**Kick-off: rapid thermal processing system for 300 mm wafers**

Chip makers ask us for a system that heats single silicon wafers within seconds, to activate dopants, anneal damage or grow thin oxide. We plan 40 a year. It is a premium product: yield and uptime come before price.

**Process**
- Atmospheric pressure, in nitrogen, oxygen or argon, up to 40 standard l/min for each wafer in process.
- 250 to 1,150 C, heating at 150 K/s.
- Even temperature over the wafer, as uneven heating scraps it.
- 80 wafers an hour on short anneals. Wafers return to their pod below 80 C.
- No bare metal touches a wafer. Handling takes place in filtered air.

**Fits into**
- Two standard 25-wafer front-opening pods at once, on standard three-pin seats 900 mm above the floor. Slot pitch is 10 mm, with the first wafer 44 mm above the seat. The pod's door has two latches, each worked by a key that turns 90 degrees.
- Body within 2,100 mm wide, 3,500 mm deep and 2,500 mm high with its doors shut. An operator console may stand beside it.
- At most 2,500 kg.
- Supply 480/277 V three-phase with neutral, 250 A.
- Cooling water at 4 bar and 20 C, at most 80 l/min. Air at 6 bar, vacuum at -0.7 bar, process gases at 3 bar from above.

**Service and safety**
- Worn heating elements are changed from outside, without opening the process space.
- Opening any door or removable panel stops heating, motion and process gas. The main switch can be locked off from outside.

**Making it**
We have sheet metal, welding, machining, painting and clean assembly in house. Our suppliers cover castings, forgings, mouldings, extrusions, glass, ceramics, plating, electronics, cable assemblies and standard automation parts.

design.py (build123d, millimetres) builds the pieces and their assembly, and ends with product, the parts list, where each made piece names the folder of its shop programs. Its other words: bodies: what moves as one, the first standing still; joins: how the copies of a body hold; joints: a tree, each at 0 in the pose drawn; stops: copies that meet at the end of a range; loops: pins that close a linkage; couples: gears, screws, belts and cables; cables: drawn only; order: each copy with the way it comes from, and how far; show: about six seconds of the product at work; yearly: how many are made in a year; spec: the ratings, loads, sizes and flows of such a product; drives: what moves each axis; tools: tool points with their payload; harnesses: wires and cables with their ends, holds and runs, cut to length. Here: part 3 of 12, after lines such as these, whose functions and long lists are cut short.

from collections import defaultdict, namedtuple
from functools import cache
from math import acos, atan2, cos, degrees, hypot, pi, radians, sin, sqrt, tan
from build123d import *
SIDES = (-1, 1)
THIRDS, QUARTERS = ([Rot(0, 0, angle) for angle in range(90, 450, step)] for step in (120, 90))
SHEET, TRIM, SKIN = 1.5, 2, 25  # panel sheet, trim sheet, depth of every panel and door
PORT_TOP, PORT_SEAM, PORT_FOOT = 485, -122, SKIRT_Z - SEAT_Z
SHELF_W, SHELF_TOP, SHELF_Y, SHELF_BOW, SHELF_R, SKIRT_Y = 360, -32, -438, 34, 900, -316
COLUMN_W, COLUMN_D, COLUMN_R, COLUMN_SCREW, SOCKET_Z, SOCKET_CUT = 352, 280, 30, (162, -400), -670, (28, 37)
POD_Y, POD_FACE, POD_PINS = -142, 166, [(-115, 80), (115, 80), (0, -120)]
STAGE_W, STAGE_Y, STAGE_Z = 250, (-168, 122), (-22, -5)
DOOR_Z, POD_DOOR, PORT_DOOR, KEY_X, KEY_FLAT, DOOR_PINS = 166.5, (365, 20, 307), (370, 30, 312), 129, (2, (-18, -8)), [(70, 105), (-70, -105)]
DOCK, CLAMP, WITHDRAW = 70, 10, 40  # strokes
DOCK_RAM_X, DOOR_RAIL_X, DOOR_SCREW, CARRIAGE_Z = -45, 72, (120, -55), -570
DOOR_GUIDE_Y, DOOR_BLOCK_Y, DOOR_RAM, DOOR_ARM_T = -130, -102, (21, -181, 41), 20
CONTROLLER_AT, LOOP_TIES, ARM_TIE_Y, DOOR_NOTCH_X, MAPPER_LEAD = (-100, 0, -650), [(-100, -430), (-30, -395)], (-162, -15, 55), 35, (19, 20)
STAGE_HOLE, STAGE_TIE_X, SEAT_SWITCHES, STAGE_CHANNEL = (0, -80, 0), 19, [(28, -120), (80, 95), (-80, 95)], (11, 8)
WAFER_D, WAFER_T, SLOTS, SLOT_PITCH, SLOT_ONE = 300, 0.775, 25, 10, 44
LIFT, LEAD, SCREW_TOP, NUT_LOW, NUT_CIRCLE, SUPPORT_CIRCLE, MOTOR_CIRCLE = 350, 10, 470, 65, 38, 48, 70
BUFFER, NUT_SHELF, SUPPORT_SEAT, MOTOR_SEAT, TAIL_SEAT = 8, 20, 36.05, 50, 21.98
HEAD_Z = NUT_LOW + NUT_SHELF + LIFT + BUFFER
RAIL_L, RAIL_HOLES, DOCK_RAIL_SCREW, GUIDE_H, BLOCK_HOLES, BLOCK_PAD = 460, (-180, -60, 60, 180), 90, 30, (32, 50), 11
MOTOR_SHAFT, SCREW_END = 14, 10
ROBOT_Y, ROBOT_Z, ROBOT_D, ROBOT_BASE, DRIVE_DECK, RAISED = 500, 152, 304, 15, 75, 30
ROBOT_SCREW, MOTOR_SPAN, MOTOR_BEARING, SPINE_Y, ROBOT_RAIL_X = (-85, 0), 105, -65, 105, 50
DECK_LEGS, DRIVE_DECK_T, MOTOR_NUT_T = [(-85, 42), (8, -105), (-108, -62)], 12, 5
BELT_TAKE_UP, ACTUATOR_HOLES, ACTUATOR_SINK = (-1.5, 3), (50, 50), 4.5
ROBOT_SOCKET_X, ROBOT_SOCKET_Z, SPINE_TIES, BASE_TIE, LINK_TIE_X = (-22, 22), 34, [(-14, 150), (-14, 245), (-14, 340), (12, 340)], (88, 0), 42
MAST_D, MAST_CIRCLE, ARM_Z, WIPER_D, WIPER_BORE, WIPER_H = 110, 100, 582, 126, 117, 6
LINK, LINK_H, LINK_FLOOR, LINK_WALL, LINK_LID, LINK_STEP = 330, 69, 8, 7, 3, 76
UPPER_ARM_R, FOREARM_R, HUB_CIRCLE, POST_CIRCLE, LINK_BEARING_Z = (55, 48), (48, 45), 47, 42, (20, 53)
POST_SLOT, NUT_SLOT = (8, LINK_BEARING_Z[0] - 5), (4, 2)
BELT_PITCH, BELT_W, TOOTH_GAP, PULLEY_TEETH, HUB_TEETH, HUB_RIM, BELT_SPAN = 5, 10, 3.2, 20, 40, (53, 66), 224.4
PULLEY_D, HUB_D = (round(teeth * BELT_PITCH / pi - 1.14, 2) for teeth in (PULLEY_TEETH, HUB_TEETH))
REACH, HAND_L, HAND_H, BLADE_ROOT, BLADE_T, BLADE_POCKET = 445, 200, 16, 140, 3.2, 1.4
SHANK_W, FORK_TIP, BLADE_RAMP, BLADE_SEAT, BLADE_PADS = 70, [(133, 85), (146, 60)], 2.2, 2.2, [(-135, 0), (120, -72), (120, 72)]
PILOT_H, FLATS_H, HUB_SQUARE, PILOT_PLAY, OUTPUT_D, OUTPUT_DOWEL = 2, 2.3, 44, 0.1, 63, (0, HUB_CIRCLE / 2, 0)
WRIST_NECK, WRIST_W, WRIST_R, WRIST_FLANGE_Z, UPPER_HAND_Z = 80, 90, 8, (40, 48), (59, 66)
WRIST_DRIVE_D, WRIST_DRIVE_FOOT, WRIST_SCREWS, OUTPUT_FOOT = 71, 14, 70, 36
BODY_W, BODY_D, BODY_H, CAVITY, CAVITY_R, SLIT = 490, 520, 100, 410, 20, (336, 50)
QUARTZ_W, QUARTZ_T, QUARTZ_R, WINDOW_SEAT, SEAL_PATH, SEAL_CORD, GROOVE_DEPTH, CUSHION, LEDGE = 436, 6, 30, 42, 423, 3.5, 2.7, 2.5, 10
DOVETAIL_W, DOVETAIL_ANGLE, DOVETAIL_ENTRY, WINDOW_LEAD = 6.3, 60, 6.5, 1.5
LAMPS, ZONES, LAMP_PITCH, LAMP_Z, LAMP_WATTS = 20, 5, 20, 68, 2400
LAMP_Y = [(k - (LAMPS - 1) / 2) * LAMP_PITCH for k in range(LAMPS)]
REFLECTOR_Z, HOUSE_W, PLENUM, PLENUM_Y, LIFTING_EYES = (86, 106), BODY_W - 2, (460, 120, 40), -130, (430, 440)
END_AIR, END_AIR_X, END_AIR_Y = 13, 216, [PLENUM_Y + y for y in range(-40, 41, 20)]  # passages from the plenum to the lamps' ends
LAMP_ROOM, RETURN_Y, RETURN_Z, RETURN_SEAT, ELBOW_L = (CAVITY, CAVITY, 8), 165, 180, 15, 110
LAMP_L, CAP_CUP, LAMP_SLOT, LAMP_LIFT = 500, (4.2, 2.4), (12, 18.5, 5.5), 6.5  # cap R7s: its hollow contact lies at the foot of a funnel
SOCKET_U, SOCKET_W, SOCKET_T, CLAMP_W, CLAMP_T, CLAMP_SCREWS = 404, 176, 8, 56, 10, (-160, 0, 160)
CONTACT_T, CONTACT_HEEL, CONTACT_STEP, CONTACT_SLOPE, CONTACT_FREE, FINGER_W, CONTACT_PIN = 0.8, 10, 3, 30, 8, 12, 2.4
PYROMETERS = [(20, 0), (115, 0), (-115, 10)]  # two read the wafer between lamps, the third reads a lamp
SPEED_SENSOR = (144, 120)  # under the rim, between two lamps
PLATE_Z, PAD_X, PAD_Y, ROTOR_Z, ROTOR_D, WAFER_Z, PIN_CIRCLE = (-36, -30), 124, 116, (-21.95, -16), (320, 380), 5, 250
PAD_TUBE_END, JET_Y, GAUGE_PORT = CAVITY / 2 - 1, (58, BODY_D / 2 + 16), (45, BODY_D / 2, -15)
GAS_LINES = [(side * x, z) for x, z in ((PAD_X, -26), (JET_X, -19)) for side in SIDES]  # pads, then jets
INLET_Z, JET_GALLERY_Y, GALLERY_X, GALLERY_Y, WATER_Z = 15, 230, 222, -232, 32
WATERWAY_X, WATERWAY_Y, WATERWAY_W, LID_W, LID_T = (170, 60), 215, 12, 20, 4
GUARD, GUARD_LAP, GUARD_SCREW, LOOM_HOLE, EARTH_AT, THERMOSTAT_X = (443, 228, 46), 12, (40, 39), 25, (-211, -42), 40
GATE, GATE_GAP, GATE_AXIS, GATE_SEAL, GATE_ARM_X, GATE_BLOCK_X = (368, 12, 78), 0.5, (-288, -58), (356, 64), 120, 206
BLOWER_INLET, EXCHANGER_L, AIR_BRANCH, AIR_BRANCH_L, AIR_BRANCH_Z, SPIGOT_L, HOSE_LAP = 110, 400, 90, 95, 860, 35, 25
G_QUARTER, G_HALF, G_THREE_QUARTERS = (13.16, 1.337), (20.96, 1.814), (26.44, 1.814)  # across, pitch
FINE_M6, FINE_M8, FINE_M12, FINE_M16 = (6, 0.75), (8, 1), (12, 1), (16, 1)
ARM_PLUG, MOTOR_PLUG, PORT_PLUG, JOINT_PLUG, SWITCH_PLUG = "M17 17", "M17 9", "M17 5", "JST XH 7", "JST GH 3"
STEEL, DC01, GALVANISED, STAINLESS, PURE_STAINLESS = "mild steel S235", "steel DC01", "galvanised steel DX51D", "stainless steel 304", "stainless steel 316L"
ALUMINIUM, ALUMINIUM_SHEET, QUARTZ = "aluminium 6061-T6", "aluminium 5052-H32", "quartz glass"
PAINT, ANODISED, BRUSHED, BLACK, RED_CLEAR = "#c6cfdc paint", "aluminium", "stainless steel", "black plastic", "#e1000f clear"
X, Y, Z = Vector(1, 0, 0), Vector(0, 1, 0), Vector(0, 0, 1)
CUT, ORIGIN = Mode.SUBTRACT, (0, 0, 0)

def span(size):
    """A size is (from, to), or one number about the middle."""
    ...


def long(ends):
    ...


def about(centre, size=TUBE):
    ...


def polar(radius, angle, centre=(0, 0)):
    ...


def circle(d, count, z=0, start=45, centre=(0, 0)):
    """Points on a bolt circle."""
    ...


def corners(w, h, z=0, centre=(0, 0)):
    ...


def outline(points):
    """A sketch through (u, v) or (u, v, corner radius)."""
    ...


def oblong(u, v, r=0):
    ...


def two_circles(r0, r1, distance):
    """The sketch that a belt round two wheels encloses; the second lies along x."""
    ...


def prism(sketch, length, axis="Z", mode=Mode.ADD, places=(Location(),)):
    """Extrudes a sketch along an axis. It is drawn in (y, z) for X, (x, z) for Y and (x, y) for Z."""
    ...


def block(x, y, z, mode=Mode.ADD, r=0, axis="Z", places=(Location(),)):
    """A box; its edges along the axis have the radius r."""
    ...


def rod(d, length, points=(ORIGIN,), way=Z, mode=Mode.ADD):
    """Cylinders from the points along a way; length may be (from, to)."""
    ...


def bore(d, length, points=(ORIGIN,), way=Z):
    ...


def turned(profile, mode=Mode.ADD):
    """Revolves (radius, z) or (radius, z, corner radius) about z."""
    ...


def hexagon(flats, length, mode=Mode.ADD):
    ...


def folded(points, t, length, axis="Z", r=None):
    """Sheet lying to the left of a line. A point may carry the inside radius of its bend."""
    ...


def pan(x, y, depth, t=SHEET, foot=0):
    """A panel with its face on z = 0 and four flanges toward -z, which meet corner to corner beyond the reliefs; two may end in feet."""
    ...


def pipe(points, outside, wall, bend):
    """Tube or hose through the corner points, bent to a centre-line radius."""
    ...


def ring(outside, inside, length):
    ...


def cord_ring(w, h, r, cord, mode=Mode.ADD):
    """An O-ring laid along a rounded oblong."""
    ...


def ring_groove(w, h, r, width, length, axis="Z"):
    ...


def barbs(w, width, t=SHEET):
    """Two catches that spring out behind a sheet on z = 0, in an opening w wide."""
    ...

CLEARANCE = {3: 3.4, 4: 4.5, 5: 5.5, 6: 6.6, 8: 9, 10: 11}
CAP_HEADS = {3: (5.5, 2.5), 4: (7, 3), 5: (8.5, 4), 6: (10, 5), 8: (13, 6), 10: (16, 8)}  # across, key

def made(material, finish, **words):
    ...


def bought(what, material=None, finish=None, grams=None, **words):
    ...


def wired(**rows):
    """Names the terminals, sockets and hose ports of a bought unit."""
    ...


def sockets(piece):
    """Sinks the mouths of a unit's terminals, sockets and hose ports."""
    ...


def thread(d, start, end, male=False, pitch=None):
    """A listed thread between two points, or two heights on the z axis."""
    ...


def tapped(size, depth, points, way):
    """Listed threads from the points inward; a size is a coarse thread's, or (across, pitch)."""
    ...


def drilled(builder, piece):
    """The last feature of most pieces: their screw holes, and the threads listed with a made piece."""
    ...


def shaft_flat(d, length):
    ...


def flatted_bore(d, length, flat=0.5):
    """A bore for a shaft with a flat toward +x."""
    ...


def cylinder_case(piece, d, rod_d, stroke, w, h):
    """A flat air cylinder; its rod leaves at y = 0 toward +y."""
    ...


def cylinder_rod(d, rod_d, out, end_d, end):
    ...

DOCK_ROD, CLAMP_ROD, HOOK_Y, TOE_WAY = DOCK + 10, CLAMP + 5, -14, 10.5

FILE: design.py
@made(STAINLESS, BRUSHED, threads=tapped(4, 8, [ORIGIN], Y))
def make_pod_hook():
    """Built about the rod's end; the lip passes 0.5 over the pod's base plate, and the toe, under a bridge of the stage, takes a pull on the pod."""
    with BuildPart() as p:
        prism([(0, -6.3), (24, -6.3), (24, -1.3), (8, -1.3, 3), (8, 6), (5.5, 10, 3), (5.5, 20, 3), (13, 20), (15, 21.5), (15, 24), (0, 24)], 14, "X")
        drilled(p, "Pod hook")
    return p.part


@made(ALUMINIUM, ANODISED)
def make_stage_skirt():
    with BuildPart() as p:
        block(SHELF_W, (SKIRT_Y - POD_Y, -2 - POD_Y), (-8, 0), r=2)
        bore(24, (-8, 0), [STAGE_HOLE])  # air and sensor leads
        drilled(p, "Stage skirt")
    return p.part


@made(ALUMINIUM, ANODISED, threads=tapped(FINE_M8, long(STAGE_Z) - STAGE_CHANNEL[1], [(x, y, STAGE_Z[1]) for x, y in SEAT_SWITCHES], -Z))
def make_stage_plate():
    (low, top), (wide, deep), pins = STAGE_Z, STAGE_CHANNEL, [(x, y, 0) for x, y in POD_PINS]
    with BuildPart() as p:
        block(STAGE_W, STAGE_Y, (low + 6, top), r=10)
        block(STAGE_W - 16, (STAGE_Y[0] + 8, STAGE_Y[1] - 8), (low, low + 6), r=6)
        rod(18, (top, 0), pins)
        block(32, (-90, -2), (top - 12, top), CUT, r=4)  # for the clamp
        block(22, (-7, 14), (low, low + TOE_WAY), CUT, r=3.5)  # for the hook's toe
        bore(16, STAGE_Z, [STAGE_HOLE])
        bore(3, STAGE_Z, [(STAGE_TIE_X, STAGE_HOLE[1] + side * 3, 0) for side in SIDES])  # for a cable tie
        (x, front), (arm, rear), _ = SEAT_SWITCHES
        for size in ((about(x, wide), (front - wide, rear)), (2 * (arm + wide), about(rear, wide)), ((0, x), about(STAGE_HOLE[1], wide))):
            block(*size, (low, low + deep), CUT, r=3.5)  # for the seat switches' leads
        bore(12, (-12, 0), pins)
        bore(5, (low, 0), pins)  # to drive a pin out
        drilled(p, "Stage plate")
    return p.part


@made("stainless steel 17-4PH", BRUSHED)
def make_pod_pin():
    """Kinematic pin of the standard load port: 12 across, 13 above the seat plane."""
    with BuildPart() as p:
        turned([(0, -12), (5.5, -12), (6.02, -11), (6.02, 8.6, 3), (1.6, 13, 3), (0, 13)])
    return p.part


@made(DC01, PAINT)
def make_column_cover():
    x, r = COLUMN_W / 2, COLUMN_R - TRIM
    with BuildPart() as p:
        folded([(22 - x, 0), (-x, 0), (-x, -COLUMN_D, r), (x, -COLUMN_D, r), (x, 0), (x - 22, 0)], TRIM, (0, PORT_SEAM - 2 - PORT_FOOT))
        block(SOCKET_CUT[0], (0, TRIM), SOCKET_CUT[1], CUT, r=2, axis="Y", places=[(0, -COLUMN_D, SOCKET_Z - PORT_FOOT)])
        drilled(p, "Column cover")
    return p.part


@bought("snap-in service socket 33 x 42", "PA6", BLACK, 20)
@wired(link=("RJ45", (0, 0, -25), -Z))
def make_service_socket():
    with BuildPart() as p:
        block(33, 42, (0, 2), r=5)
        block(*SOCKET_CUT, (-25, 0), r=2)
        block(22, 30, (-12, 2), CUT, r=3)
        barbs(SOCKET_CUT[0], 16, TRIM)
        sockets("Service socket")
    return p.part


@made(ALUMINIUM, ANODISED)
def make_motor_bracket():
    """Built about the ball screw, with the support's seat on z = 0."""
    with BuildPart() as p:
        block(64, (-33, -DOOR_SCREW[1]), (-80, 0))
        block(64, (-40, 35), (-68, -12), CUT, r=6.5, axis="X")
        bore(SUPPORT_SEAT, (-12, 0))
        bore(MOTOR_SEAT, (-80, -68))
        drilled(p, "Motor bracket")
    return p.part


def tail_bearing_seat(point):
    bore(18, SCREW_TOP - HEAD_Z, [point])
    bore(TAIL_SEAT, (SCREW_TOP - HEAD_Z - 7, SCREW_TOP - HEAD_Z), [point])  # bearing 608, N7


@made(ALUMINIUM, ANODISED)
def make_tail_bracket():
    with BuildPart() as p:
        prism([(-20, -DOOR_SCREW[1]), (-20, -20, 12), (20, -20, 12), (20, -DOOR_SCREW[1])], (0, SCREW_TOP - HEAD_Z))
        tail_bearing_seat(ORIGIN)
        drilled(p, "Tail bracket")
    return p.part


DOOR_ROD = WITHDRAW + 10
DOOR_ROD_SEAT = (DOOR_RAM[0] - DOOR_RAIL_X, DOOR_RAM[1] - DOOR_ROD + GUIDE_H, DOOR_RAM[2])


@made(ALUMINIUM, ANODISED, threads=tapped(6, BLOCK_PAD, [DOOR_ROD_SEAT], -Y))
def make_door_carriage():
    """Built about the middle of its guide block's face."""
    x, y = DOOR_SCREW[0] - DOOR_RAIL_X, DOOR_SCREW[1] + GUIDE_H
    lug_x, lug_y, lug_z = DOOR_ROD_SEAT
    front = lug_y - BLOCK_PAD
    with BuildPart() as p:
        prism([(-32, 0), (-32, front), (-22, front), (-22, y - 27, 10.5), (x + 26, y - 27, 6), (x + 26, 0, 6)], NUT_SHELF)
        block((-32, -22), (front, -30), 50)  # for the door's rail
        block((-32, -22), (front, lug_y + 20), (0, lug_z))
        prism([(lug_x - 8, front), (-22, front), (-22, lug_y + 20), (-32, lug_y + 20), (-32, lug_y, 11), (lug_x - 8, lug_y)], about(lug_z, 14))  # for the cylinder's rod
        block((-32, 25), (-BLOCK_PAD, 0), 72)  # for the guide block
        bore(18, span(NUT_SHELF), [(x, y, 0)])
        drilled(p, "Door carriage")
    return p.part


DOOR_CYLINDER = "air cylinder, bore 16, stroke 40, 6 bar, two reed switches"


@bought(DOOR_CYLINDER, ALUMINIUM, ANODISED, 110)
@wired(air=("fitting", (0, -42, 18), Z, 2, 10), switches=(SWITCH_PLUG, (0, -24, 18), Z))
def make_door_slide_cylinder():
    """Rides on the door's arm, and only pushes: the rail beside it bears the door."""
    return cylinder_case("Door slide cylinder", 16, 8, WITHDRAW, 22, 36)


@bought(DOOR_CYLINDER, STAINLESS, "chrome", 35, threads=[thread(6, Y * DOOR_ROD, Y * (DOOR_ROD + 10), True)])
def make_door_slide_rod():
    return cylinder_rod(16, 8, DOOR_ROD, 6, 10)


DOOR_Y = POD_Y + POD_FACE + WITHDRAW
ARM_Y = DOOR_Y + PORT_DOOR[1] + SHEET


@made(ALUMINIUM, ANODISED)
def make_door_arm():
    top, (_, front, ram_z) = DOOR_Z - LIFT - CARRIAGE_Z + 90, DOOR_RAM
    seat = [(front + 66, 25, 10), (front + 66, ram_z + 20, 6), (front, ram_z + 20, 6)]  # for the cylinder
    with BuildPart() as p:
        prism([(front, -25), (ARM_Y + 30, -25, 20), (ARM_Y + 30, top, 10), (ARM_Y, top), (ARM_Y, 25, 15), *seat], DOOR_ARM_T, "X")
        bore(5, span(DOOR_ARM_T), [*[(0, ARM_TIE_Y[0] + side * 5, -10) for side in SIDES], *[(0, y, 19) for y in ARM_TIE_Y[1:]], (0, ARM_Y + 6, 110)], X)  # cable ties
        drilled(p, "Door arm")
    return p.part


@made(ALUMINIUM, ANODISED)
def make_port_door():
    w, t, h = PORT_DOOR
    with BuildPart() as p:
        block(w, (0, t), h, r=8, axis="Y")
        block(158, (8, t), h - 24, CUT, r=10, axis="Y", places=[(side * 94, 0) for side in SIDES])
        bore(5.2, 8, [(side * KEY_X, 0, 0) for side in SIDES], Y)
        bore(6, 8, [(x, 0, z) for x, z in DOOR_PINS], Y)
        bore(28, 2, [(x, 0, z) for x, z in DOOR_PINS], Y)
        bore(2, 8, [(x + 8, 0, z) for x, z in DOOR_PINS], Y)  # vacuum to the cups
        block(14, (t - 16, t), (-h / 2, 12 - h / 2), CUT, places=[(side * DOOR_NOTCH_X, 0) for side in SIDES])  # hoses and leads
        bore(8, 22, [(*MAPPER_LEAD, h / 2)], -Z)
        drilled(p, "Port door")
    return p.part


@made(ALUMINIUM_SHEET, ANODISED)
def make_port_door_cover():
    with BuildPart() as p:
        block(PORT_DOOR[0], PORT_DOOR[2], (0, SHEET), r=8)
        drilled(p, "Port door cover")
    return p.part


@made(STAINLESS, BRUSHED)
def make_door_pin():
    """Registration pin of the standard port door: 9 across, 11 proud."""
    with BuildPart() as p:
        turned([(0, -8), (2.6, -8), (3.015, -7.3), (3.015, -2), (4.5, -2), (4.5, 11, 3), (0, 11)])
    return p.part


@bought("ring suction cup 28, self-adhesive", "silicone", "black rubber", 1)
def make_suction_cup():
    return ring(27.6, 21, (-2, 0.5))  # the pod's door squeezes it by a fifth


KEY_ACTUATOR = "pneumatic vane actuator size 15, 90 degrees, 0.6 N m at 6 bar, two reed switches"


@bought(KEY_ACTUATOR, ALUMINIUM, ANODISED, 75)
@wired(air=("fitting", (0, -24, -13), -Y, 2, 6), switches=(SWITCH_PLUG, (0, -24, -5), -Y))
def make_key_actuator():
    with BuildPart() as p:
        block(34, (-24, 38), (-20, 0), r=12)  # its switches lie over the vane
        bore(12.1, (-16, 0))
        sockets("Key actuator")
        drilled(p, "Key actuator")
    return p.part


@bought(KEY_ACTUATOR, STAINLESS, "steel", 12)
def make_key_actuator_shaft():
    with BuildPart() as p:
        rod(12, (-16, -0.2))
        flatted_bore(5.05, (-10, 0))  # the flat turns the key; it is bonded in, which spares the vane's bearings a press
    return p.part


@made("stainless steel 17-4PH", BRUSHED)
def make_latch_key():
    """T key of the standard port door: stem 5, head 13 x 4."""
    with BuildPart() as p:
        rod(5, (KEY_FLAT[1][0], 8))
        rod(13, (8, 12))
        block(13, 5, (7.5, 12), CUT, places=[(0, side * 4.5) for side in SIDES])
        block((KEY_FLAT[0], 2.5), 5, KEY_FLAT[1], CUT)
    return p.part


@bought("reflective laser wafer mapping sensor, 24 V", "ABS", BLACK, 45)
@wired(signal=(SWITCH_PLUG, (MAPPER_LEAD[0], 0, 0), -Z))
def make_mapping_sensor():
    with BuildPart() as p:
        block(64, 18, (0, 14), r=3)
        sockets("Mapping sensor")
        drilled(p, "Mapping sensor")
    return p.part


# ---------------------------------------------------------------- pod and wafer, built about the wafers' axis in the seat plane

POD = "front-opening pod (FOUP) for 25 wafers of 300"
POD_HALF, POD_TAPER, POD_Z, SLOT_HALF, FREE_SLOT = 168, 20, (36, 300), 152, 12


def pod_plan(wall=0):
    x, y = POD_HALF - wall, wall - POD_FACE
    half = [(68 - wall / 4, y, 12 - wall), (x - POD_TAPER, y + 48 - wall / 2, 25 - wall), (x, 0, 100 - wall), (x, 110)]
    return [(-u, *rest) for u, *rest in half[::-1]] + half


def pod_mouth(wall, mode):
    """The flare from the shell to the door frame."""
    rows = [(100, 2 * POD_HALF + 4, (POD_Z[0] - 2, POD_Z[1] + 12), 12), (136, 388, (5, 328), 24)]
    loft([Plane.XZ.offset(-y) * oblong(w - 2 * wall, (z[0] + wall, z[1] - wall), r - wall / 2) for y, w, z, r in rows], ruled=True, mode=mode)
    block(388 - 2 * wall, (136, POD_FACE), (5 + wall, 328 - wall), mode, r=24 - wall / 2, axis="Y")


@bought(POD, "PC", RED_CLEAR, 1900, prop=True)
def make_pod_shell():
    with BuildPart() as p:
        prism(pod_plan(), POD_Z)
        fillet(p.faces().sort_by(Axis.Z)[-1].edges().filter_by_position(Axis.Y, -POD_FACE, 100), 6)
        pod_mouth(0, Mode.ADD)
        for w, y, z, r in ((358, 104, (23, 318), 16), (374, 116, (14, 323), 20)):  # steps of the door frame
            block(w, (y, 136), z, r=r, axis="Y")
        low, top = POD_Z
        prism([(-82, top - 2), (-82, top + 13, 10), (101, top + 13), (101, top - 2)], 4, "X", places=[(side * 144, 0) for side in SIDES])
        prism([(-176, low), (-176, top - 3, 6), (-82, top + 13), (101, top + 13), (101, top - 2), (-160, top - 2), (-160, low)], 4, "X", places=[(side * 69, 0) for side in SIDES])
        rod(16, (9, low), [(side * x, y, 0) for side in SIDES for x, y in ((88, -135), (140, -60), (150, 50))])
        prism(pod_plan(3), (POD_Z[0] + 3, POD_Z[1] - 3), mode=CUT)
        pod_mouth(6, CUT)
    return p.part


def pod_handle(side):
    """The grip is lofted through rows of (z, x, y, half width, half depth); the rest lies against the shell."""
    rows = [(66, 166, -71, 6, 11), (86, 170, -62, 7, 14), (102, 180, -51, 7, 14), (118, 191, -41, 7, 12), (148, 202, -34, 9, 13), (185, 202, -19, 9, 14), (215, 200, 0, 8, 12), (245, 201, 22, 8, 15), (268, 200, 27, 8, 14)]
    with BuildPart(mode=Mode.PRIVATE) as strap:
        prism([(-80, 60), (-66, 60), (-50, 250, 10), (44, 250), (44, 264), (-64, 264, 14)], (0, side * 200), "X")
        prism(pod_plan(-4), POD_Z, mode=Mode.INTERSECT)
    loft([Pos(side * x, y, z) * Rot(0, 0, 90) * Face(Wire([Edge.make_ellipse(deep, wide)])) for z, x, y, wide, deep in rows])
    block((side * 205, side * 212), (-20, 50), 3, CUT, places=[(0, 0, z) for z in range(222, 263, 8)])  # thumb ridges
    add(strap.part)
    block((side * POD_HALF, side * (POD_HALF + 7)), (24, 44), (250, 310), r=6, axis="X")
    block((side * POD_HALF, side * 199), (18, 34), (254, 266))
    block((side * 155, side * 175), (-86, -56), (9, 70), r=7)
    block((side * 162, side * 180), (-22, 0), (9, 66), r=7)
    prism([(-18, 60), (-4, 60), (-44, 100), (-58, 90)], (side * POD_HALF, side * 177), "X")


@bought(POD, "PC", BLACK, 740, prop=True)
def make_pod_base():
    """Three radial V grooves (FOUP base), the window for the hook, and both handles."""
    grooves = [Pos(x, y) * Rot(0, 0, degrees(atan2(y, x))) for x, y in POD_PINS]
    with BuildPart() as p:
        prism([(-192, 128), (-205, -70, 20), (-110, -160, 20), (110, -160, 20), (205, -70, 20), (192, 128)], (1, 9))
        block((-34, 20), 38, (9, 18), places=grooves)
        prism([(-14.6, 0), (14.6, 0), (0, 14.6)], (-30, 16), "X", CUT, grooves)
        block(28, (HOOK_Y - CLAMP - 4, HOOK_Y + 8.5), (1, 9), CUT)
        for side in SIDES:
            pod_handle(side)
        prism(pod_plan(), POD_Z, mode=CUT)
    return p.part


@bought(POD, "PC", BLACK, 190, prop=True)
def make_pod_top_flange():
    with BuildPart() as p:
        rod(14, 32, corners(96, 96))
        block(142, 142, (32, 38), r=8)
        turned([(0, 26), (17, 38), (0, 38)], CUT)
        prism([(63, 0), (72, -9), (72, 9)], (32, 38), mode=CUT, places=PolarLocations(0, 4).locations)
    return p.part


@bought(POD, "crystal silicon", "#8c0a14 plastic", 3600, prop=True)
def make_pod_load():
    """Both combs with the 24 wafers that lie on them"""
    levels = [(0, 0, k * SLOT_PITCH) for k in range(SLOTS)]
    wall = POD_HALF - 3
    teeth = [point for _, _, z in levels for point in ((SLOT_HALF, z - 2), (wall - 38, z - 2), (wall - 38, z), (SLOT_HALF, z))]
    with BuildPart() as p:
        prism([(wall, -4), (SLOT_HALF, -4), *teeth, (SLOT_HALF, SLOTS * SLOT_PITCH), (wall, SLOTS * SLOT_PITCH)], 110, "Y", places=[Rot(0, 0, 0), Rot(0, 0, 180)])
        prism(pod_plan(3), (-4, SLOTS * SLOT_PITCH), mode=Mode.INTERSECT)
        rod(WAFER_D, WAFER_T, levels[:FREE_SLOT] + levels[FREE_SLOT + 1:])
    return p.part

@bought(POD, "PC", "#dfe5ee plastic", 70, prop=True)
def make_pod_card_holder():
    half = [(50, 12, 3), (50, 24), (64, 28, 5), (64, 142, 6), (55, 150, 6), (20, 150)]
    with BuildPart() as p:
        prism([*half, (0, 194, 4), *[(-x, *rest) for x, *rest in half[::-1]]], (0, 7))
        fillet(p.edges().group_by(Axis.Z)[-1], 2.5)
        block(9, (62, 112), (0, 7), CUT, r=4.4, places=GridLocations(15.5, 0, 4, 1).locations)
        block(8, (70, 102), (0, 7), CUT, r=2, places=GridLocations(94, 0, 2, 1).locations)
        block(30, (47, 55), (0, 7), CUT, r=2)
        block(6, (74, 98), (4, 10), places=GridLocations(102, 0, 2, 1).locations)
        block(22, (45, 50), (4, 10))
        bore(7, 7, [(side * 39, 130, 0) for side in SIDES])
        rod(12, (7, 9), [(0, 120, 0)])
        prism([(-12, 153, 1), (12, 153, 1), (0, 180, 1)], (5, 7), mode=CUT)
    return p.part


@bought("door of a front-opening pod (FOUP door)", "PC", "#7d1524 plastic", 950, prop=True)
def make_pod_door():
    with BuildPart() as p:
        block(POD_DOOR[0], (-POD_DOOR[1], 0), POD_DOOR[2], r=20, axis="Y")
        bore(15, 14, [(side * KEY_X, 0, 0) for side in SIDES], -Y)  # its latch cams turn with the keys
        bore(9, 13, [(x, 0, z) for x, z in DOOR_PINS], -Y)
        bore(WAFER_D + 2, span(SLOTS * SLOT_PITCH + 10), [(0, -POD_FACE, 0)])
    return p.part


@bought("silicon wafer 300", "crystal silicon", "#596070 paint", 128, prop=True)
def make_wafer():
    with BuildPart() as p:
        rod(WAFER_D, WAFER_T)
        prism([(WAFER_D / 2 - 1, 0), (WAFER_D / 2 + 1, -2), (WAFER_D / 2 + 1, 2)], (0, WAFER_T), mode=CUT)
    return p.part


# ---------------------------------------------------------------- robot

ROBOT_MOTOR = polar(MOTOR_SPAN, MOTOR_BEARING, ROBOT_SCREW)
ROBOT_HEAD, NUT_Z = DRIVE_DECK + HEAD_Z, DRIVE_DECK + NUT_LOW + RAISED
MAST_Z = (NUT_Z + NUT_SHELF, ARM_Z - 14)


@made(ALUMINIUM, ANODISED)
def make_robot_base():
    with BuildPart() as p:
        rod(350, ROBOT_BASE)
        bore(50, ROBOT_BASE, [(48, 0, 0)])
        bore(5, ROBOT_BASE, [(BASE_TIE[0] + side * 5, BASE_TIE[1], 0) for side in SIDES])  # cable tie
        drilled(p, "Robot base")
    return p.part


@made(ALUMINIUM, ANODISED, threads=tapped((20, 1.5), 25, [(x, 25, ROBOT_SOCKET_Z - ROBOT_BASE) for x in ROBOT_SOCKET_X], -Y))
def make_robot_spine():
    with BuildPart() as p:
        block(140, (0, 25), (0, ROBOT_HEAD - ROBOT_BASE))
        bore(5, 25, [(x + side * 5, 0, z - ROBOT_BASE) for x, z in SPINE_TIES for side in SIDES], Y)  # cable ties
        drilled(p, "Robot spine")
    return p.part


def panel_socket(piece):
    with BuildPart() as p:
        rod(20, (-10, 0))
        hexagon(22, (0, 4))
        rod(19, (4, 22))
        sockets(piece)
    return p.part


@bought("panel socket M17, 17 poles, thread M20x1.5", "brass C360", "nickel", 45, threads=[thread(20, 0, -10, True, 1.5)])
@wired(plug=(ARM_PLUG, (0, 0, 22), Z), cups=("solder", (0, 0, -10), -Z))
def make_arm_socket():
    return panel_socket("Arm socket")


@bought("panel socket M17, 9 poles, thread M20x1.5", "brass C360", "nickel", 45, threads=[thread(20, 0, -10, True, 1.5)])
@wired(plug=(MOTOR_PLUG, (0, 0, 22), Z), cups=("solder", (0, 0, -10), -Z))
def make_lift_socket():
    return panel_socket("Lift socket")


def belt_slots(w, length, points, toward=0):
    """Slots in which a motor is shifted to tension its belt; toward: the bearing of the driven pulley."""
    prism(two_circles(w / 2, w / 2, long(BELT_TAKE_UP)), length, mode=CUT, places=[Pos(*point) * Rot(0, 0, toward) * Pos(BELT_TAKE_UP[0], 0) for point in points])


@made(ALUMINIUM, ANODISED)
def make_drive_deck():
    with BuildPart() as p:
        prism([(-118, 54, 10), (-122, -72, 10), (-76, -130, 10), (20, -130, 10), (20, -58, 10), (-56, -58, 8), (-56, 54, 10)], (-DRIVE_DECK_T, 0))
        block(72, (-50, 50), (-DRIVE_DECK_T, MOTOR_NUT_T - DRIVE_DECK_T), CUT, r=7, places=[ROBOT_MOTOR])
        bore(SUPPORT_SEAT, (-DRIVE_DECK_T, 0), [(*ROBOT_SCREW, 0)])
        belt_slots(MOTOR_SEAT + 0.2, (-DRIVE_DECK_T, 0), [ROBOT_MOTOR], MOTOR_BEARING + 180)
        belt_slots(CLEARANCE[5], (-DRIVE_DECK_T, 0), circle(MOTOR_CIRCLE, 4, centre=ROBOT_MOTOR), MOTOR_BEARING + 180)
        drilled(p, "Drive deck")
    return p.part


@made(STAINLESS, BRUSHED)
def make_motor_nut_plate():
    """Slides under the drive deck with the motor."""
    with BuildPart() as p:
        block(62, 62, (0, MOTOR_NUT_T), r=5)
        bore(MOTOR_SEAT, MOTOR_NUT_T)
        drilled(p, "Motor nut plate")
    return p.part


@made(ALUMINIUM, ANODISED)
def make_deck_leg():
    with BuildPart() as p:
        rod(16, DRIVE_DECK - DRIVE_DECK_T - ROBOT_BASE)
        drilled(p, "Deck leg")
    return p.part


def pulley(shaft):
    with BuildPart() as p:
        rod(PULLEY_D, span(BELT_W + 2))
        bore(TOOTH_GAP, span(BELT_W + 2), circle(PULLEY_D - 1, PULLEY_TEETH))
        rod(36, span(2), [(0, 0, side * (BELT_W / 2 + 2)) for side in SIDES])
        flatted_bore(shaft, BELT_W + 6)
    return p.part


@bought("flanged toothed pulley 5M, 20 teeth, clamp hub, bore 10 with flat", ALUMINIUM, ANODISED, 30)
def make_belt_pulley():
    return pulley(SCREW_END)


@bought("flanged toothed pulley 5M, 20 teeth, clamp hub, bore 14 with flat", ALUMINIUM, ANODISED, 27)
def make_motor_pulley():
    return pulley(MOTOR_SHAFT)


def belt(d0, d1, distance):
    """Its back; the teeth lie in the pulleys' gaps"""
    with BuildPart() as p:
        prism(two_circles(d0 / 2 + 1.7, d1 / 2 + 1.7, distance), BELT_W)
        prism(two_circles(d0 / 2, d1 / 2, distance), BELT_W, mode=CUT)
    return p.part


@bought("toothed belt 310-5M-10", "rubber PU", "black rubber", 12)
def make_lift_belt():
    return belt(PULLEY_D, PULLEY_D, MOTOR_SPAN)


@bought("toothed belt 600-5M-10", "rubber PU", "black rubber", 24)
def make_arm_belt():
    return belt(PULLEY_D, HUB_D, BELT_SPAN)


@bought("cable gland M16x1.5 for 3 to 6", "brass C360", "nickel", 20, threads=[thread(16, 0, -14, True, 1.5)])
def make_mast_gland():
    return cable_gland(16, 19, 5.5)


@made(ALUMINIUM, ANODISED, threads=[thread(16, NUT_SHELF, 0, pitch=1.5)])
def make_mast_carriage():
    back, (x, y) = SPINE_Y - GUIDE_H, ROBOT_SCREW
    with BuildPart() as p:
        prism([(74, back), (-74, back), (-74, y + 27, 8), (x - 27, y + 27, 20), (x - 27, y - 27, 20), (-56, y - 27, 8), (-30, -57, 30), (56, -57, 45), (74, 30)], (0, NUT_SHELF))
        block(148, (back - BLOCK_PAD, back), (-80, 0))
        bore(18, NUT_SHELF, [(x, y, 0)])
        drilled(p, "Mast carriage")
    return p.part


@made(ALUMINIUM, ANODISED)
def make_mast():
    with BuildPart() as p:
        rod(MAST_D, long(MAST_Z))
        bore(MAST_D - 20, long(MAST_Z))
        drilled(p, "Mast")
    return p.part


@made(ALUMINIUM, ANODISED)
def make_robot_top():
    high = SCREW_TOP - HEAD_Z
    with BuildPart() as p:
        rod(ROBOT_D, high)
        bore(WIPER_BORE, high)
        bore(WIPER_D, (high - WIPER_H, high))
        tail_bearing_seat((*ROBOT_SCREW, 0))
        drilled(p, "Robot top")
    return p.part


@made("UHMW-PE", "white plastic")
def make_mast_wiper():
    """Its sleeve passes through the robot's top."""
    lip, rim, sleeve, barb = MAST_D / 2 + 0.3, WIPER_D / 2 - 0.3, WIPER_BORE / 2 - 0.1, HEAD_Z + WIPER_H - SCREW_TOP
    with BuildPart() as p:
        turned([(lip, 0), (lip + 1, 0), (lip + 1, barb - 4), (sleeve - 0.5, barb - 4), (sleeve + 0.7, barb - 1), (sleeve + 0.7, barb), (sleeve, barb), (sleeve, 0), (rim, 0), (rim, WIPER_H), (lip, WIPER_H)])
    return p.part


@made(STAINLESS, BRUSHED)
def make_robot_cover():
    with BuildPart() as p:
        rod(ROBOT_D + 2.5, DRIVE_DECK + SCREW_TOP - ROBOT_BASE)
        bore(ROBOT_D + 0.5, DRIVE_DECK + SCREW_TOP - ROBOT_BASE)
        block((ROBOT_SOCKET_X[0] - 16, ROBOT_SOCKET_X[1] + 16), (0, ROBOT_D), (0, ROBOT_SOCKET_Z), CUT)
        drilled(p, "Robot cover")
    return p.part


SHOULDER = "hollow servo actuator, strain wave size 17, 100:1, cross roller bearing, absolute encoder, 48 V 100 W, 24 N m"
JOINT_DRIVE = "flat servo actuator, strain wave size 11, 50:1, absolute encoder, 48 V 30 W, 3.5 N m"


@bought(SHOULDER, ALUMINIUM, "black paint", 1900)
@wired(leads=("lead", (26, 0, -100), -Z))
def make_shoulder_actuator():
    with BuildPart() as p:
        turned([(12, -100), (40, -100), (40, -5), (MAST_D / 2 - 10.5, -5), (MAST_D / 2 - 10.5, 0), (MAST_D / 2, 0), (MAST_D / 2, 10), (12, 10)])
        bore(OUTPUT_D + PILOT_PLAY, (-10, 10))
        sockets("Shoulder actuator")
        drilled(p, "Shoulder actuator")
    return p.part


@bought(SHOULDER, "steel C45", "steel", 450)
def make_shoulder_output():
    with BuildPart() as p:
        rod(OUTPUT_D, (-10, 14 + PILOT_H))
        rod(3.98, 20, [OUTPUT_DOWEL])
        bore(24, (-10, 14 + PILOT_H))
        drilled(p, "Shoulder output")
    return p.part


def hub_socket():
    """Takes the square of a hub, which centres it and keys it."""
    block(HUB_SQUARE, HUB_SQUARE, (0, PILOT_H), CUT, r=4.5)


def output_socket():
    """Takes the rim and the dowel of the shoulder's flange."""
    bore(OUTPUT_D + PILOT_PLAY, PILOT_H)
    bore(4, LINK_FLOOR, [OUTPUT_DOWEL])


def arm_link(piece, radii, socket):
    screws = corners(*ACTUATOR_HOLES, centre=(LINK - BELT_SPAN, 0))
    with BuildPart() as p:
        prism(two_circles(*radii, LINK), (0, LINK_H))
        prism(two_circles(radii[0] - LINK_WALL, radii[1] - LINK_WALL, LINK), (LINK_FLOOR, LINK_H), mode=CUT)
        bore(24, LINK_FLOOR, [ORIGIN, (LINK, 0, 0)])  # cable way; seat of the post's spigot
        socket()
        belt_slots(CLEARANCE[4], (0, LINK_FLOOR), screws)
        belt_slots(CAP_HEADS[4][0] + 1, (0, ACTUATOR_SINK), screws)
        bore(4, LINK_FLOOR, [(x, side * 4, 0) for x in (LINK_TIE_X, LINK - 2 * LINK_TIE_X) for side in SIDES])  # cable ties
        drilled(p, piece)
    return p.part


def link_lid(piece, radii):
    """Forked round the hub, it slides out from under the next link; a new belt then passes over the hand."""
    with BuildPart() as p:
        prism(two_circles(*radii, LINK), (0, LINK_LID))
        prism(two_circles(29, 29, radii[1]), (0, LINK_LID), mode=CUT, places=[(LINK, 0)])
        drilled(p, piece)
    return p.part


@made(ALUMINIUM, ANODISED)
def make_upper_arm():
    return arm_link("Upper arm", UPPER_ARM_R, output_socket)


@made(ALUMINIUM, ANODISED)
def make_forearm():
    return arm_link("Forearm", FOREARM_R, hub_socket)


@made(ALUMINIUM_SHEET, ANODISED)
def make_upper_arm_lid():
    return link_lid("Upper arm lid", UPPER_ARM_R)


@made(ALUMINIUM_SHEET, ANODISED)
def make_forearm_lid():
    return link_lid("Forearm lid", FOREARM_R)


@bought(JOINT_DRIVE, ALUMINIUM, "black paint", 480)
@wired(power=(JOINT_PLUG, (-30, 0, 6), -X))
def make_joint_actuator():
    with BuildPart() as p:
        block(60, 60, (0, 42), r=6)
        bore(24.1, (28, 42))
        sockets("Joint actuator")
        drilled(p, "Joint actuator")
    return p.part


@bought(JOINT_DRIVE, "steel C45", "steel", 60)
def make_joint_actuator_shaft():
    with BuildPart() as p:
        rod(24, (28, 43))
        rod(10, (43, 59))
        shaft_flat(10, (43, 59))
    return p.part


POST_NUT_Z = (LINK_BEARING_Z[1] + 7, LINK_BEARING_Z[1] + 15)
HUB_GAPS = circle(HUB_D - 1, HUB_TEETH)


@made(STAINLESS, BRUSHED, threads=[thread(24, POST_NUT_Z[0] + 1, POST_NUT_Z[1], True, 1)])
def make_joint_post():
    """Built about the underside of its link; hollow for the cables."""
    low, (nut, top), seat = LINK_BEARING_Z[0], POST_NUT_Z, 24.98 / 2  # bearing 6805, g6: inner rings and spacer slide on, and retaining compound takes up their play once the nut is tight
    with BuildPart() as p:
        turned([(8, 3), (11.98, 3), (11.98, LINK_FLOOR), (27, LINK_FLOOR), (27, low - 3), (14, low - 3), (14, low), (seat, low), (seat, nut - 1),
                (11.2, nut - 1), (11.2, nut + 1), (12, nut + 1), (12, top - 0.8), (11.2, top), (8, top)])
        block((-27, 0), POST_SLOT[0], (0, POST_SLOT[1]), CUT)
        drilled(p, "Joint post")
    return p.part


@made("bronze CuSn12", "bronze", threads=[thread(24, 0, long(POST_NUT_Z), pitch=1)])
def make_preload_nut():
    high = long(POST_NUT_Z)
    with BuildPart() as p:
        turned([(12, 0), (14, 0), (14, 1), (17, 1), (17, high), (12, high)])
        block(NUT_SLOT[0], 34, (high - NUT_SLOT[1], high), CUT)
    return p.part


@made(ALUMINIUM, ANODISED)
def make_joint_hub():
    """Pulley 5M with 40 teeth and a flange under the belt; it carries the next link."""
    (low, high), top, seat = LINK_BEARING_Z, LINK_STEP + PILOT_H, 36.98 / 2  # bearing 6805, N7
    with BuildPart() as p:
        turned([(seat, low - 1), (28, low - 1), (28, HUB_RIM[0] - 2), (34, HUB_RIM[0] - 2), (34, HUB_RIM[0]), *((HUB_D / 2, z) for z in HUB_RIM), (28, HUB_RIM[1]), (28, top), (19, top), (19, high + 9), (seat, high + 8), (seat, high), (17, high), (17, low + 7), (seat, low + 7)])
        block(((HUB_SQUARE - PILOT_PLAY) / 2, HUB_D), HUB_D, (top - FLATS_H, top), CUT, places=QUARTERS)
        bore(TOOTH_GAP, HUB_RIM, HUB_GAPS)
        drilled(p, "Joint hub")
    return p.part


@bought("BEARING 6805")
def make_joint_bearing_inner():
    return ring(28.8, 25, 7)


@bought("BEARING 6805")
def make_joint_bearing_outer():
    """With its balls and seals, which lie 0.3 below the rings' faces."""
    with BuildPart() as p:
        turned([(18.5, 0), (16.9, 0), (16.9, 0.3), (14.45, 0.3), (14.45, 6.7), (16.9, 6.7), (16.9, 7), (18.5, 7)])
    return p.part


@made(STAINLESS, BRUSHED)
def make_bearing_spacer():
    """Between the inner rings of a joint, as long as the hub's shoulder between the outer ones: the nut clamps the stack."""
    return ring(28.6, 25.1, long(LINK_BEARING_Z) - 7)


def hand_outline(w, r):
    """Square about the wrist's axis, it narrows to the blade's shank."""
    half = [(-w / 2, w / 2, r), (w / 2 + 10, w / 2, 30), (BLADE_ROOT - 30, SHANK_W / 2, 30), (HAND_L, SHANK_W / 2, 4)]
    return [*[(x, -y, corner) for x, y, corner in half], *half[::-1]]


@made(ALUMINIUM, ANODISED)
def make_wrist_plate():
    """The lower hand, for cold wafers. The block over its neck holds the drive of the upper one."""
    with BuildPart() as p:
        prism(hand_outline(WRIST_NECK, 14), (0, HAND_H))
        block(WRIST_W - 2, WRIST_W - 2, (HAND_H, WRIST_FLANGE_Z[0]), r=WRIST_R)
        block((WRIST_W / 2 + 8, BLADE_ROOT - 5), 54, (0, HAND_H - 4), CUT, r=8)
        bore(WRIST_DRIVE_D + 2 * PILOT_PLAY, (LINK_FLOOR, WRIST_FLANGE_Z[0]))
        bore(24, HAND_H)  # cable way
        hub_socket()
        drilled(p, "Wrist plate")
    return p.part


WRIST_DRIVE = "flat servo actuator with square flange, strain wave size 11, 50:1, cross roller output, absolute encoder, 48 V 20 W, 1.8 N m"


@bought(WRIST_DRIVE, ALUMINIUM, ANODISED, 380)
@wired(power=("JST PH 7", (0, 0, WRIST_DRIVE_FOOT), -Z))
def make_wrist_actuator():
    with BuildPart() as p:
        rod(WRIST_DRIVE_D, (WRIST_DRIVE_FOOT, WRIST_FLANGE_Z[0]))
        chamfer(p.edges().group_by(Axis.Z)[0], 0.5)
        block(WRIST_W, WRIST_W, WRIST_FLANGE_Z, r=WRIST_R)
        bore(OUTPUT_D + PILOT_PLAY, (OUTPUT_FOOT, WRIST_FLANGE_Z[1]))
        sockets("Wrist actuator")
        drilled(p, "Wrist actuator")
    return p.part


@bought(WRIST_DRIVE, "steel C45", "blackened steel", 110)
def make_wrist_output():
    with BuildPart() as p:
        rod(OUTPUT_D, (OUTPUT_FOOT, UPPER_HAND_Z[0] + PILOT_H))
        rod(3.98, (UPPER_HAND_Z[0], UPPER_HAND_Z[1] - 1), [OUTPUT_DOWEL])
        drilled(p, "Wrist output")
    return p.part


@made(ALUMINIUM, ANODISED)
def make_upper_hand():
    """For hot wafers. It turns on the lower hand, and swings aside while that one serves a station."""
    with BuildPart() as p:
        prism(hand_outline(WRIST_W - 2, WRIST_R), (0, long(UPPER_HAND_Z)))
        output_socket()
        drilled(p, "Upper hand")
    return p.part


@made("ceramic Al2O3", "white plastic")
def make_wafer_blade():
    """Built about the wafer's axis; a ramp of 25 degrees leads a wafer that is up to 2.7 off into the recess, a wafer pocket 300.
    There it lies on three pads near its rim, 0.4 over the floor."""
    (_, outer), (_, inner), r, floor = *FORK_TIP, WAFER_D / 2 + 0.5, BLADE_T - BLADE_POCKET
    half = [(BLADE_ROOT - REACH, SHANK_W / 2, 3), (-135, SHANK_W / 2, 30), (-95, outer, 40), *((*tip, 3) for tip in FORK_TIP), (-60, inner, 30)]
    with BuildPart() as p:
        prism([*[(x, -y, corner) for x, y, corner in half], *half[::-1]], (0, BLADE_T))
        turned([(0, floor), (r, floor), (r, BLADE_SEAT), (r + BLADE_RAMP, BLADE_T), (0, BLADE_T)], CUT)
        rod(4, (floor, BLADE_SEAT), BLADE_PADS)
        drilled(p, "Wafer blade")
    return p.part


@made("PEEK", "#3a3030 plastic")
def make_blade_clamp():
    """Soft enough to bed on the ceramic."""
    with BuildPart() as p:
        block(HAND_L - BLADE_ROOT, 70, (0, 4), r=4)
        drilled(p, "Blade clamp")
    return p.part


# ---------------------------------------------------------------- process chamber

BOTH_FACES = [Rot(0, 0, 0), Rot(0, 180, 0)]
WINDOW_RECESS, SLIT_CUT = (QUARTZ_W + 1, QUARTZ_W + 1, QUARTZ_R), (SLIT[0] + 8, SLIT[1], 6)  # the slit is wider by what its round corners take
WINDOW_GROOVE, GATE_GROOVE = (SEAL_PATH, SEAL_PATH, 26, DOVETAIL_W), (*GATE_SEAL, 15, 3.8)  # path, its corners' radius, width


BODY_WATER = [(side * GALLERY_X, BODY_D / 2, level * WATER_Z) for side in SIDES for level in SIDES]
BODY_THREADS = [*tapped(FINE_M12, 12, [(x, BODY_D / 2, z) for x, z in ((0, INLET_Z), *GAS_LINES)], -Y), *tapped(G_QUARTER, 12, BODY_WATER, -Y), *tapped(FINE_M12, 22, [GAUGE_PORT], -Y),
                *tapped(FINE_M12, 12, [(BODY_W / 2, GALLERY_Y, 0)], -X), *tapped(FINE_M12, 12, [(-BODY_W / 2, GALLERY_Y, 0)], X)]


@made(ALUMINIUM, "polished aluminium", threads=BODY_THREADS)
def make_chamber_body():
    rear, top, floor = BODY_D / 2, BODY_H / 2, WINDOW_SEAT - GROOVE_DEPTH
    foot, lip = DOVETAIL_W / 2, DOVETAIL_W / 2 - GROOVE_DEPTH / tan(radians(DOVETAIL_ANGLE))
    with BuildPart() as p:
        block(BODY_W, BODY_D, BODY_H)
        block(CAVITY - 2 * LEDGE, CAVITY, BODY_H, CUT, r=CAVITY_R)
        block(CAVITY, CAVITY, (PLATE_Z[0], top), CUT, r=CAVITY_R)  # leaves two ledges for the bearing plate
        prism(oblong(*WINDOW_RECESS), (WINDOW_SEAT, top), mode=CUT, places=BOTH_FACES)
        faces = p.faces().sort_by(Axis.Z)
        chamfer([edge for face in (faces[0], faces[-1]) for edge in face.inner_wires()[0].edges()], WINDOW_LEAD)
        for side in SIDES:  # dovetail grooves keep the O-rings when a window is off
            section = outline([(SEAL_PATH / 2 + x, side * z) for x, z in ((-foot, floor), (foot, floor), (lip, WINDOW_SEAT), (-lip, WINDOW_SEAT))])
            sweep(Plane.XZ * section, oblong(*WINDOW_GROOVE[:3]).outer_wire(), mode=CUT)
            bore(DOVETAIL_ENTRY, GROOVE_DEPTH, [(SEAL_PATH / 2, 0, side * floor)], Z * side)  # the cutter's way in
        prism(oblong(*SLIT_CUT), (-rear, 0), "Y", CUT)
        ring_groove(*GATE_GROOVE, (-rear, GROOVE_DEPTH - rear), "Y")  # grips the hollow cord
        # Process gas: inlet, gallery and a row of jets across the rear wall
        bore(6, 32, [(0, rear, INLET_Z)], -Y)
        bore(8, BODY_W / 2 + 160, [(BODY_W / 2, JET_GALLERY_Y, INLET_Z)], -X)
        bore(3, 25, [(x, CAVITY / 2, INLET_Z) for x in range(-140, 141, 40)], Y)
        # Exhaust from both ends of the slit, and a water loop over it and under it
        bore(10, span(BODY_W), [(0, GALLERY_Y, 0)], X)
        bore(9, rear - GALLERY_Y + 5, BODY_WATER, -Y)
        bore(8, BODY_W / 2 + GALLERY_X, [(BODY_W / 2, GALLERY_Y, level * WATER_Z) for level in SIDES], -X)
        # Gas to pads and jets
        bore(10.2, rear - CAVITY / 2 + 15, [(x, rear, z) for x, z in GAS_LINES], -Y)
        bore(6, rear - CAVITY / 2, [GAUGE_PORT], -Y)  # to the pressure gauge
        drilled(p, "Chamber body")
    return p.part


@bought("O-ring 520 x 3.5 FKM", "rubber FKM", "black rubber", 29)
def make_window_seal():
    with BuildPart() as p:
        cord_ring(*WINDOW_GROOVE[:3], SEAL_CORD)
    return p.part


@made(QUARTZ, "clear")
def make_quartz_window():
    with BuildPart() as p:
        block(QUARTZ_W, QUARTZ_W, (0, QUARTZ_T), r=QUARTZ_R)
    return p.part


@made("silicone", "white rubber")
def make_window_cushion():
    """Squeezed by a fifth under the lamp frame, it holds the window down on its O-ring."""
    with BuildPart() as p:
        block(QUARTZ_W, QUARTZ_W, (0, CUSHION), r=QUARTZ_R)
        block(CAVITY + 6, CAVITY + 6, (0, CUSHION), CUT, r=CAVITY_R + 3)
    return p.part


SLOT_ROOM = {"Lamp frame": {-1: 1, 1: 1}, "Lower lamp frame": {-1: 1, 1: -1}}  # in the inboard (-1) and the outboard wall: over (1) or under the lamp


def lamp_frame(piece):
    """Clamps the window; built about the plane of the lamps, upright."""
    with BuildPart() as p:
        block(HOUSE_W, BODY_D, REFLECTOR_Z[0] - BODY_H / 2)
        prism(oblong(*LAMP_ROOM), BODY_H, mode=CUT)
        for wall, room in SLOT_ROOM[piece].items():
            prism(oblong(*LAMP_SLOT), (0, wall * BODY_W / 2), "X", CUT, [(0, y, room * LAMP_LIFT / 2) for y in LAMP_Y])
        drilled(p, piece)
    return p.part


@made(ALUMINIUM, ANODISED, inside="gold")
def make_lamp_frame():
    """A lamp rests in its slots 0.5 under its pins. It is lifted off the outboard pin, and drawn out over that contact."""
    return lamp_frame("Lamp frame")


@made(ALUMINIUM, ANODISED, inside="gold")
def make_lower_lamp_frame():
    """A lamp goes in under the outboard contact. The inboard slot's floor leads its blind end onto the pin, 0.5 off; the end in view is then lifted onto its own."""
    return lamp_frame("Lower lamp frame")


def waterway(width):
    """The sketch of a serpentine of four passes, with both ends at the rear."""
    (outer, inner), y, half, bend = WATERWAY_X, WATERWAY_Y, width / 2, 30
    one_edge = [(inner - half, y - half, bend - half), (inner - half, -y - half, bend + half), (outer + half, -y - half, bend + half), (outer + half, y + half, half)]
    other_edge = [(outer - half, y + half, half), (outer - half, half - y, bend - half), (inner + half, half - y, bend - half), (inner + half, y + half, bend + half)]
    right = one_edge + other_edge
    return outline(right + [(-u, v, r) for u, v, r in right[::-1]])


REFLECTOR_T = long(REFLECTOR_Z)
REFLECTOR_WATER = [(side * WATERWAY_X[0], BODY_D / 2, REFLECTOR_T / 2) for side in SIDES]
REFLECTOR_THREADS = [*tapped(G_QUARTER, 12, REFLECTOR_WATER, -Y), *tapped(8, 13, corners(*LIFTING_EYES, REFLECTOR_T), -Z)]  # water; handles or eye bolts
THERMOSTATS = {level: (-level * THERMOSTAT_X, BODY_D / 2, REFLECTOR_T / 2) for level in SIDES}


def reflector(piece):
    """A soak at 1100 C sends 15 kW into each half of the chamber, and warms its 12 l/min by 18 K; the metal stores a ramp's 48 kW for 5 s with 9 K."""
    with BuildPart() as p:
        block(HOUSE_W, BODY_D, (0, REFLECTOR_T))
        prism(waterway(WATERWAY_W), (5, REFLECTOR_T), mode=CUT)
        prism(waterway(LID_W), (REFLECTOR_T - LID_T, REFLECTOR_T), mode=CUT)
        bore(9, BODY_D / 2 - WATERWAY_Y, REFLECTOR_WATER, -Y)
        bore(8, REFLECTOR_T, [(x, PLENUM_Y + y, 0) for x in (-145, -115, -85, -30, 0, 30, 85, 115, 145) for y in (-40, -20, 20, 40)])  # lamp air comes in
        for side in SIDES:  # a third of it by way of the socket boxes and the lamps' ends
            bore(END_AIR + 1, REFLECTOR_T - 3, [(side * END_AIR_X, y, REFLECTOR_T) for y in END_AIR_Y], -Z)
            bore(END_AIR, HOUSE_W / 2 - END_AIR_X, [(side * HOUSE_W / 2, y, REFLECTOR_T / 2) for y in END_AIR_Y], -X * side)
        bore(60.2, RETURN_SEAT, [(0, RETURN_Y, REFLECTOR_T)], -Z)
        bore(8, REFLECTOR_T, [point for d, count in ((0, 1), (23, 6), (46, 12)) for point in circle(d, count, 0, 0, (0, RETURN_Y))])  # and leaves
        drilled(p, piece)
    return p.part


@made(ALUMINIUM, "gold", threads=REFLECTOR_THREADS + tapped(4, 8, [THERMOSTATS[1]], -Y))
def make_upper_reflector():
    return reflector("Upper reflector")


@made(ALUMINIUM, "gold", threads=REFLECTOR_THREADS + tapped(4, 8, [THERMOSTATS[-1]], -Y) + tapped(FINE_M12, REFLECTOR_T, (*PYROMETERS, (-SPEED_SENSOR[0], SPEED_SENSOR[1])), Z))
def make_lower_reflector():
    return reflector("Lower reflector")


@made(ALUMINIUM, "gold")
def make_waterway_lid():
    """Friction-stir welded into a reflector's back."""
    with BuildPart() as p:
        prism(waterway(LID_W - 0.2), (-LID_T, 0))
    return p.part


@made(STAINLESS, BRUSHED)
def make_air_plenum():
    with BuildPart() as p:
        pan(*PLENUM, foot=16)
        bore(57, (-SHEET, 0))
        drilled(p, "Air plenum")
    return p.part


@made(STAINLESS, BRUSHED)
def make_plenum_spigot():
    return ring(60, 57, SPIGOT_L)


@bought("aluminium weld elbow 60 x 2, 90 degrees, radius 60", ALUMINIUM, ANODISED, 170)
def make_return_elbow():
    """Built about the axis of the return opening, with heights from the middle of the chamber."""
    return pipe([(0, 0, REFLECTOR_Z[1] - RETURN_SEAT), (0, 0, RETURN_Z), (ELBOW_L, 0, RETURN_Z)], 60, 2, 60)


@bought(f"linear halogen lamp 277 V {LAMP_WATTS} W, 11 x {LAMP_L}, R7s", QUARTZ, "#ffd9a0 clear", 45)
def make_halogen_lamp():
    with BuildPart() as p:
        rod(11, span(LAMP_L - 24))
        rod(8, span(LAMP_L))
        for end in SIDES:
            cup = [(0, 0), (CAP_CUP[0] / 2, 0), (1.4, CAP_CUP[1] - 0.8), (0, CAP_CUP[1] + 0.6)]
            turned([(r, end * (LAMP_L / 2 - depth)) for r, depth in cup], mode=CUT)
    return p.part


@made("ceramic machinable", "white plastic")
def make_socket_bar():
    """Lies in its box on the body's side and serves both banks, so the lamp houses come off without unwiring: x rearward, zones toward +y."""
    with BuildPart() as p:
        block(SOCKET_U, SOCKET_W, (TRIM, SOCKET_T), r=3)
        prism(oblong(*LAMP_SLOT), (0, SOCKET_T), mode=CUT, places=[(u, bank * (LAMP_Z + LAMP_LIFT / 2)) for u in LAMP_Y for bank in SIDES])
        drilled(p, "Socket bar")
    return p.part


def comb_width(lamps):
    return (lamps - 1) * LAMP_PITCH + FINGER_W
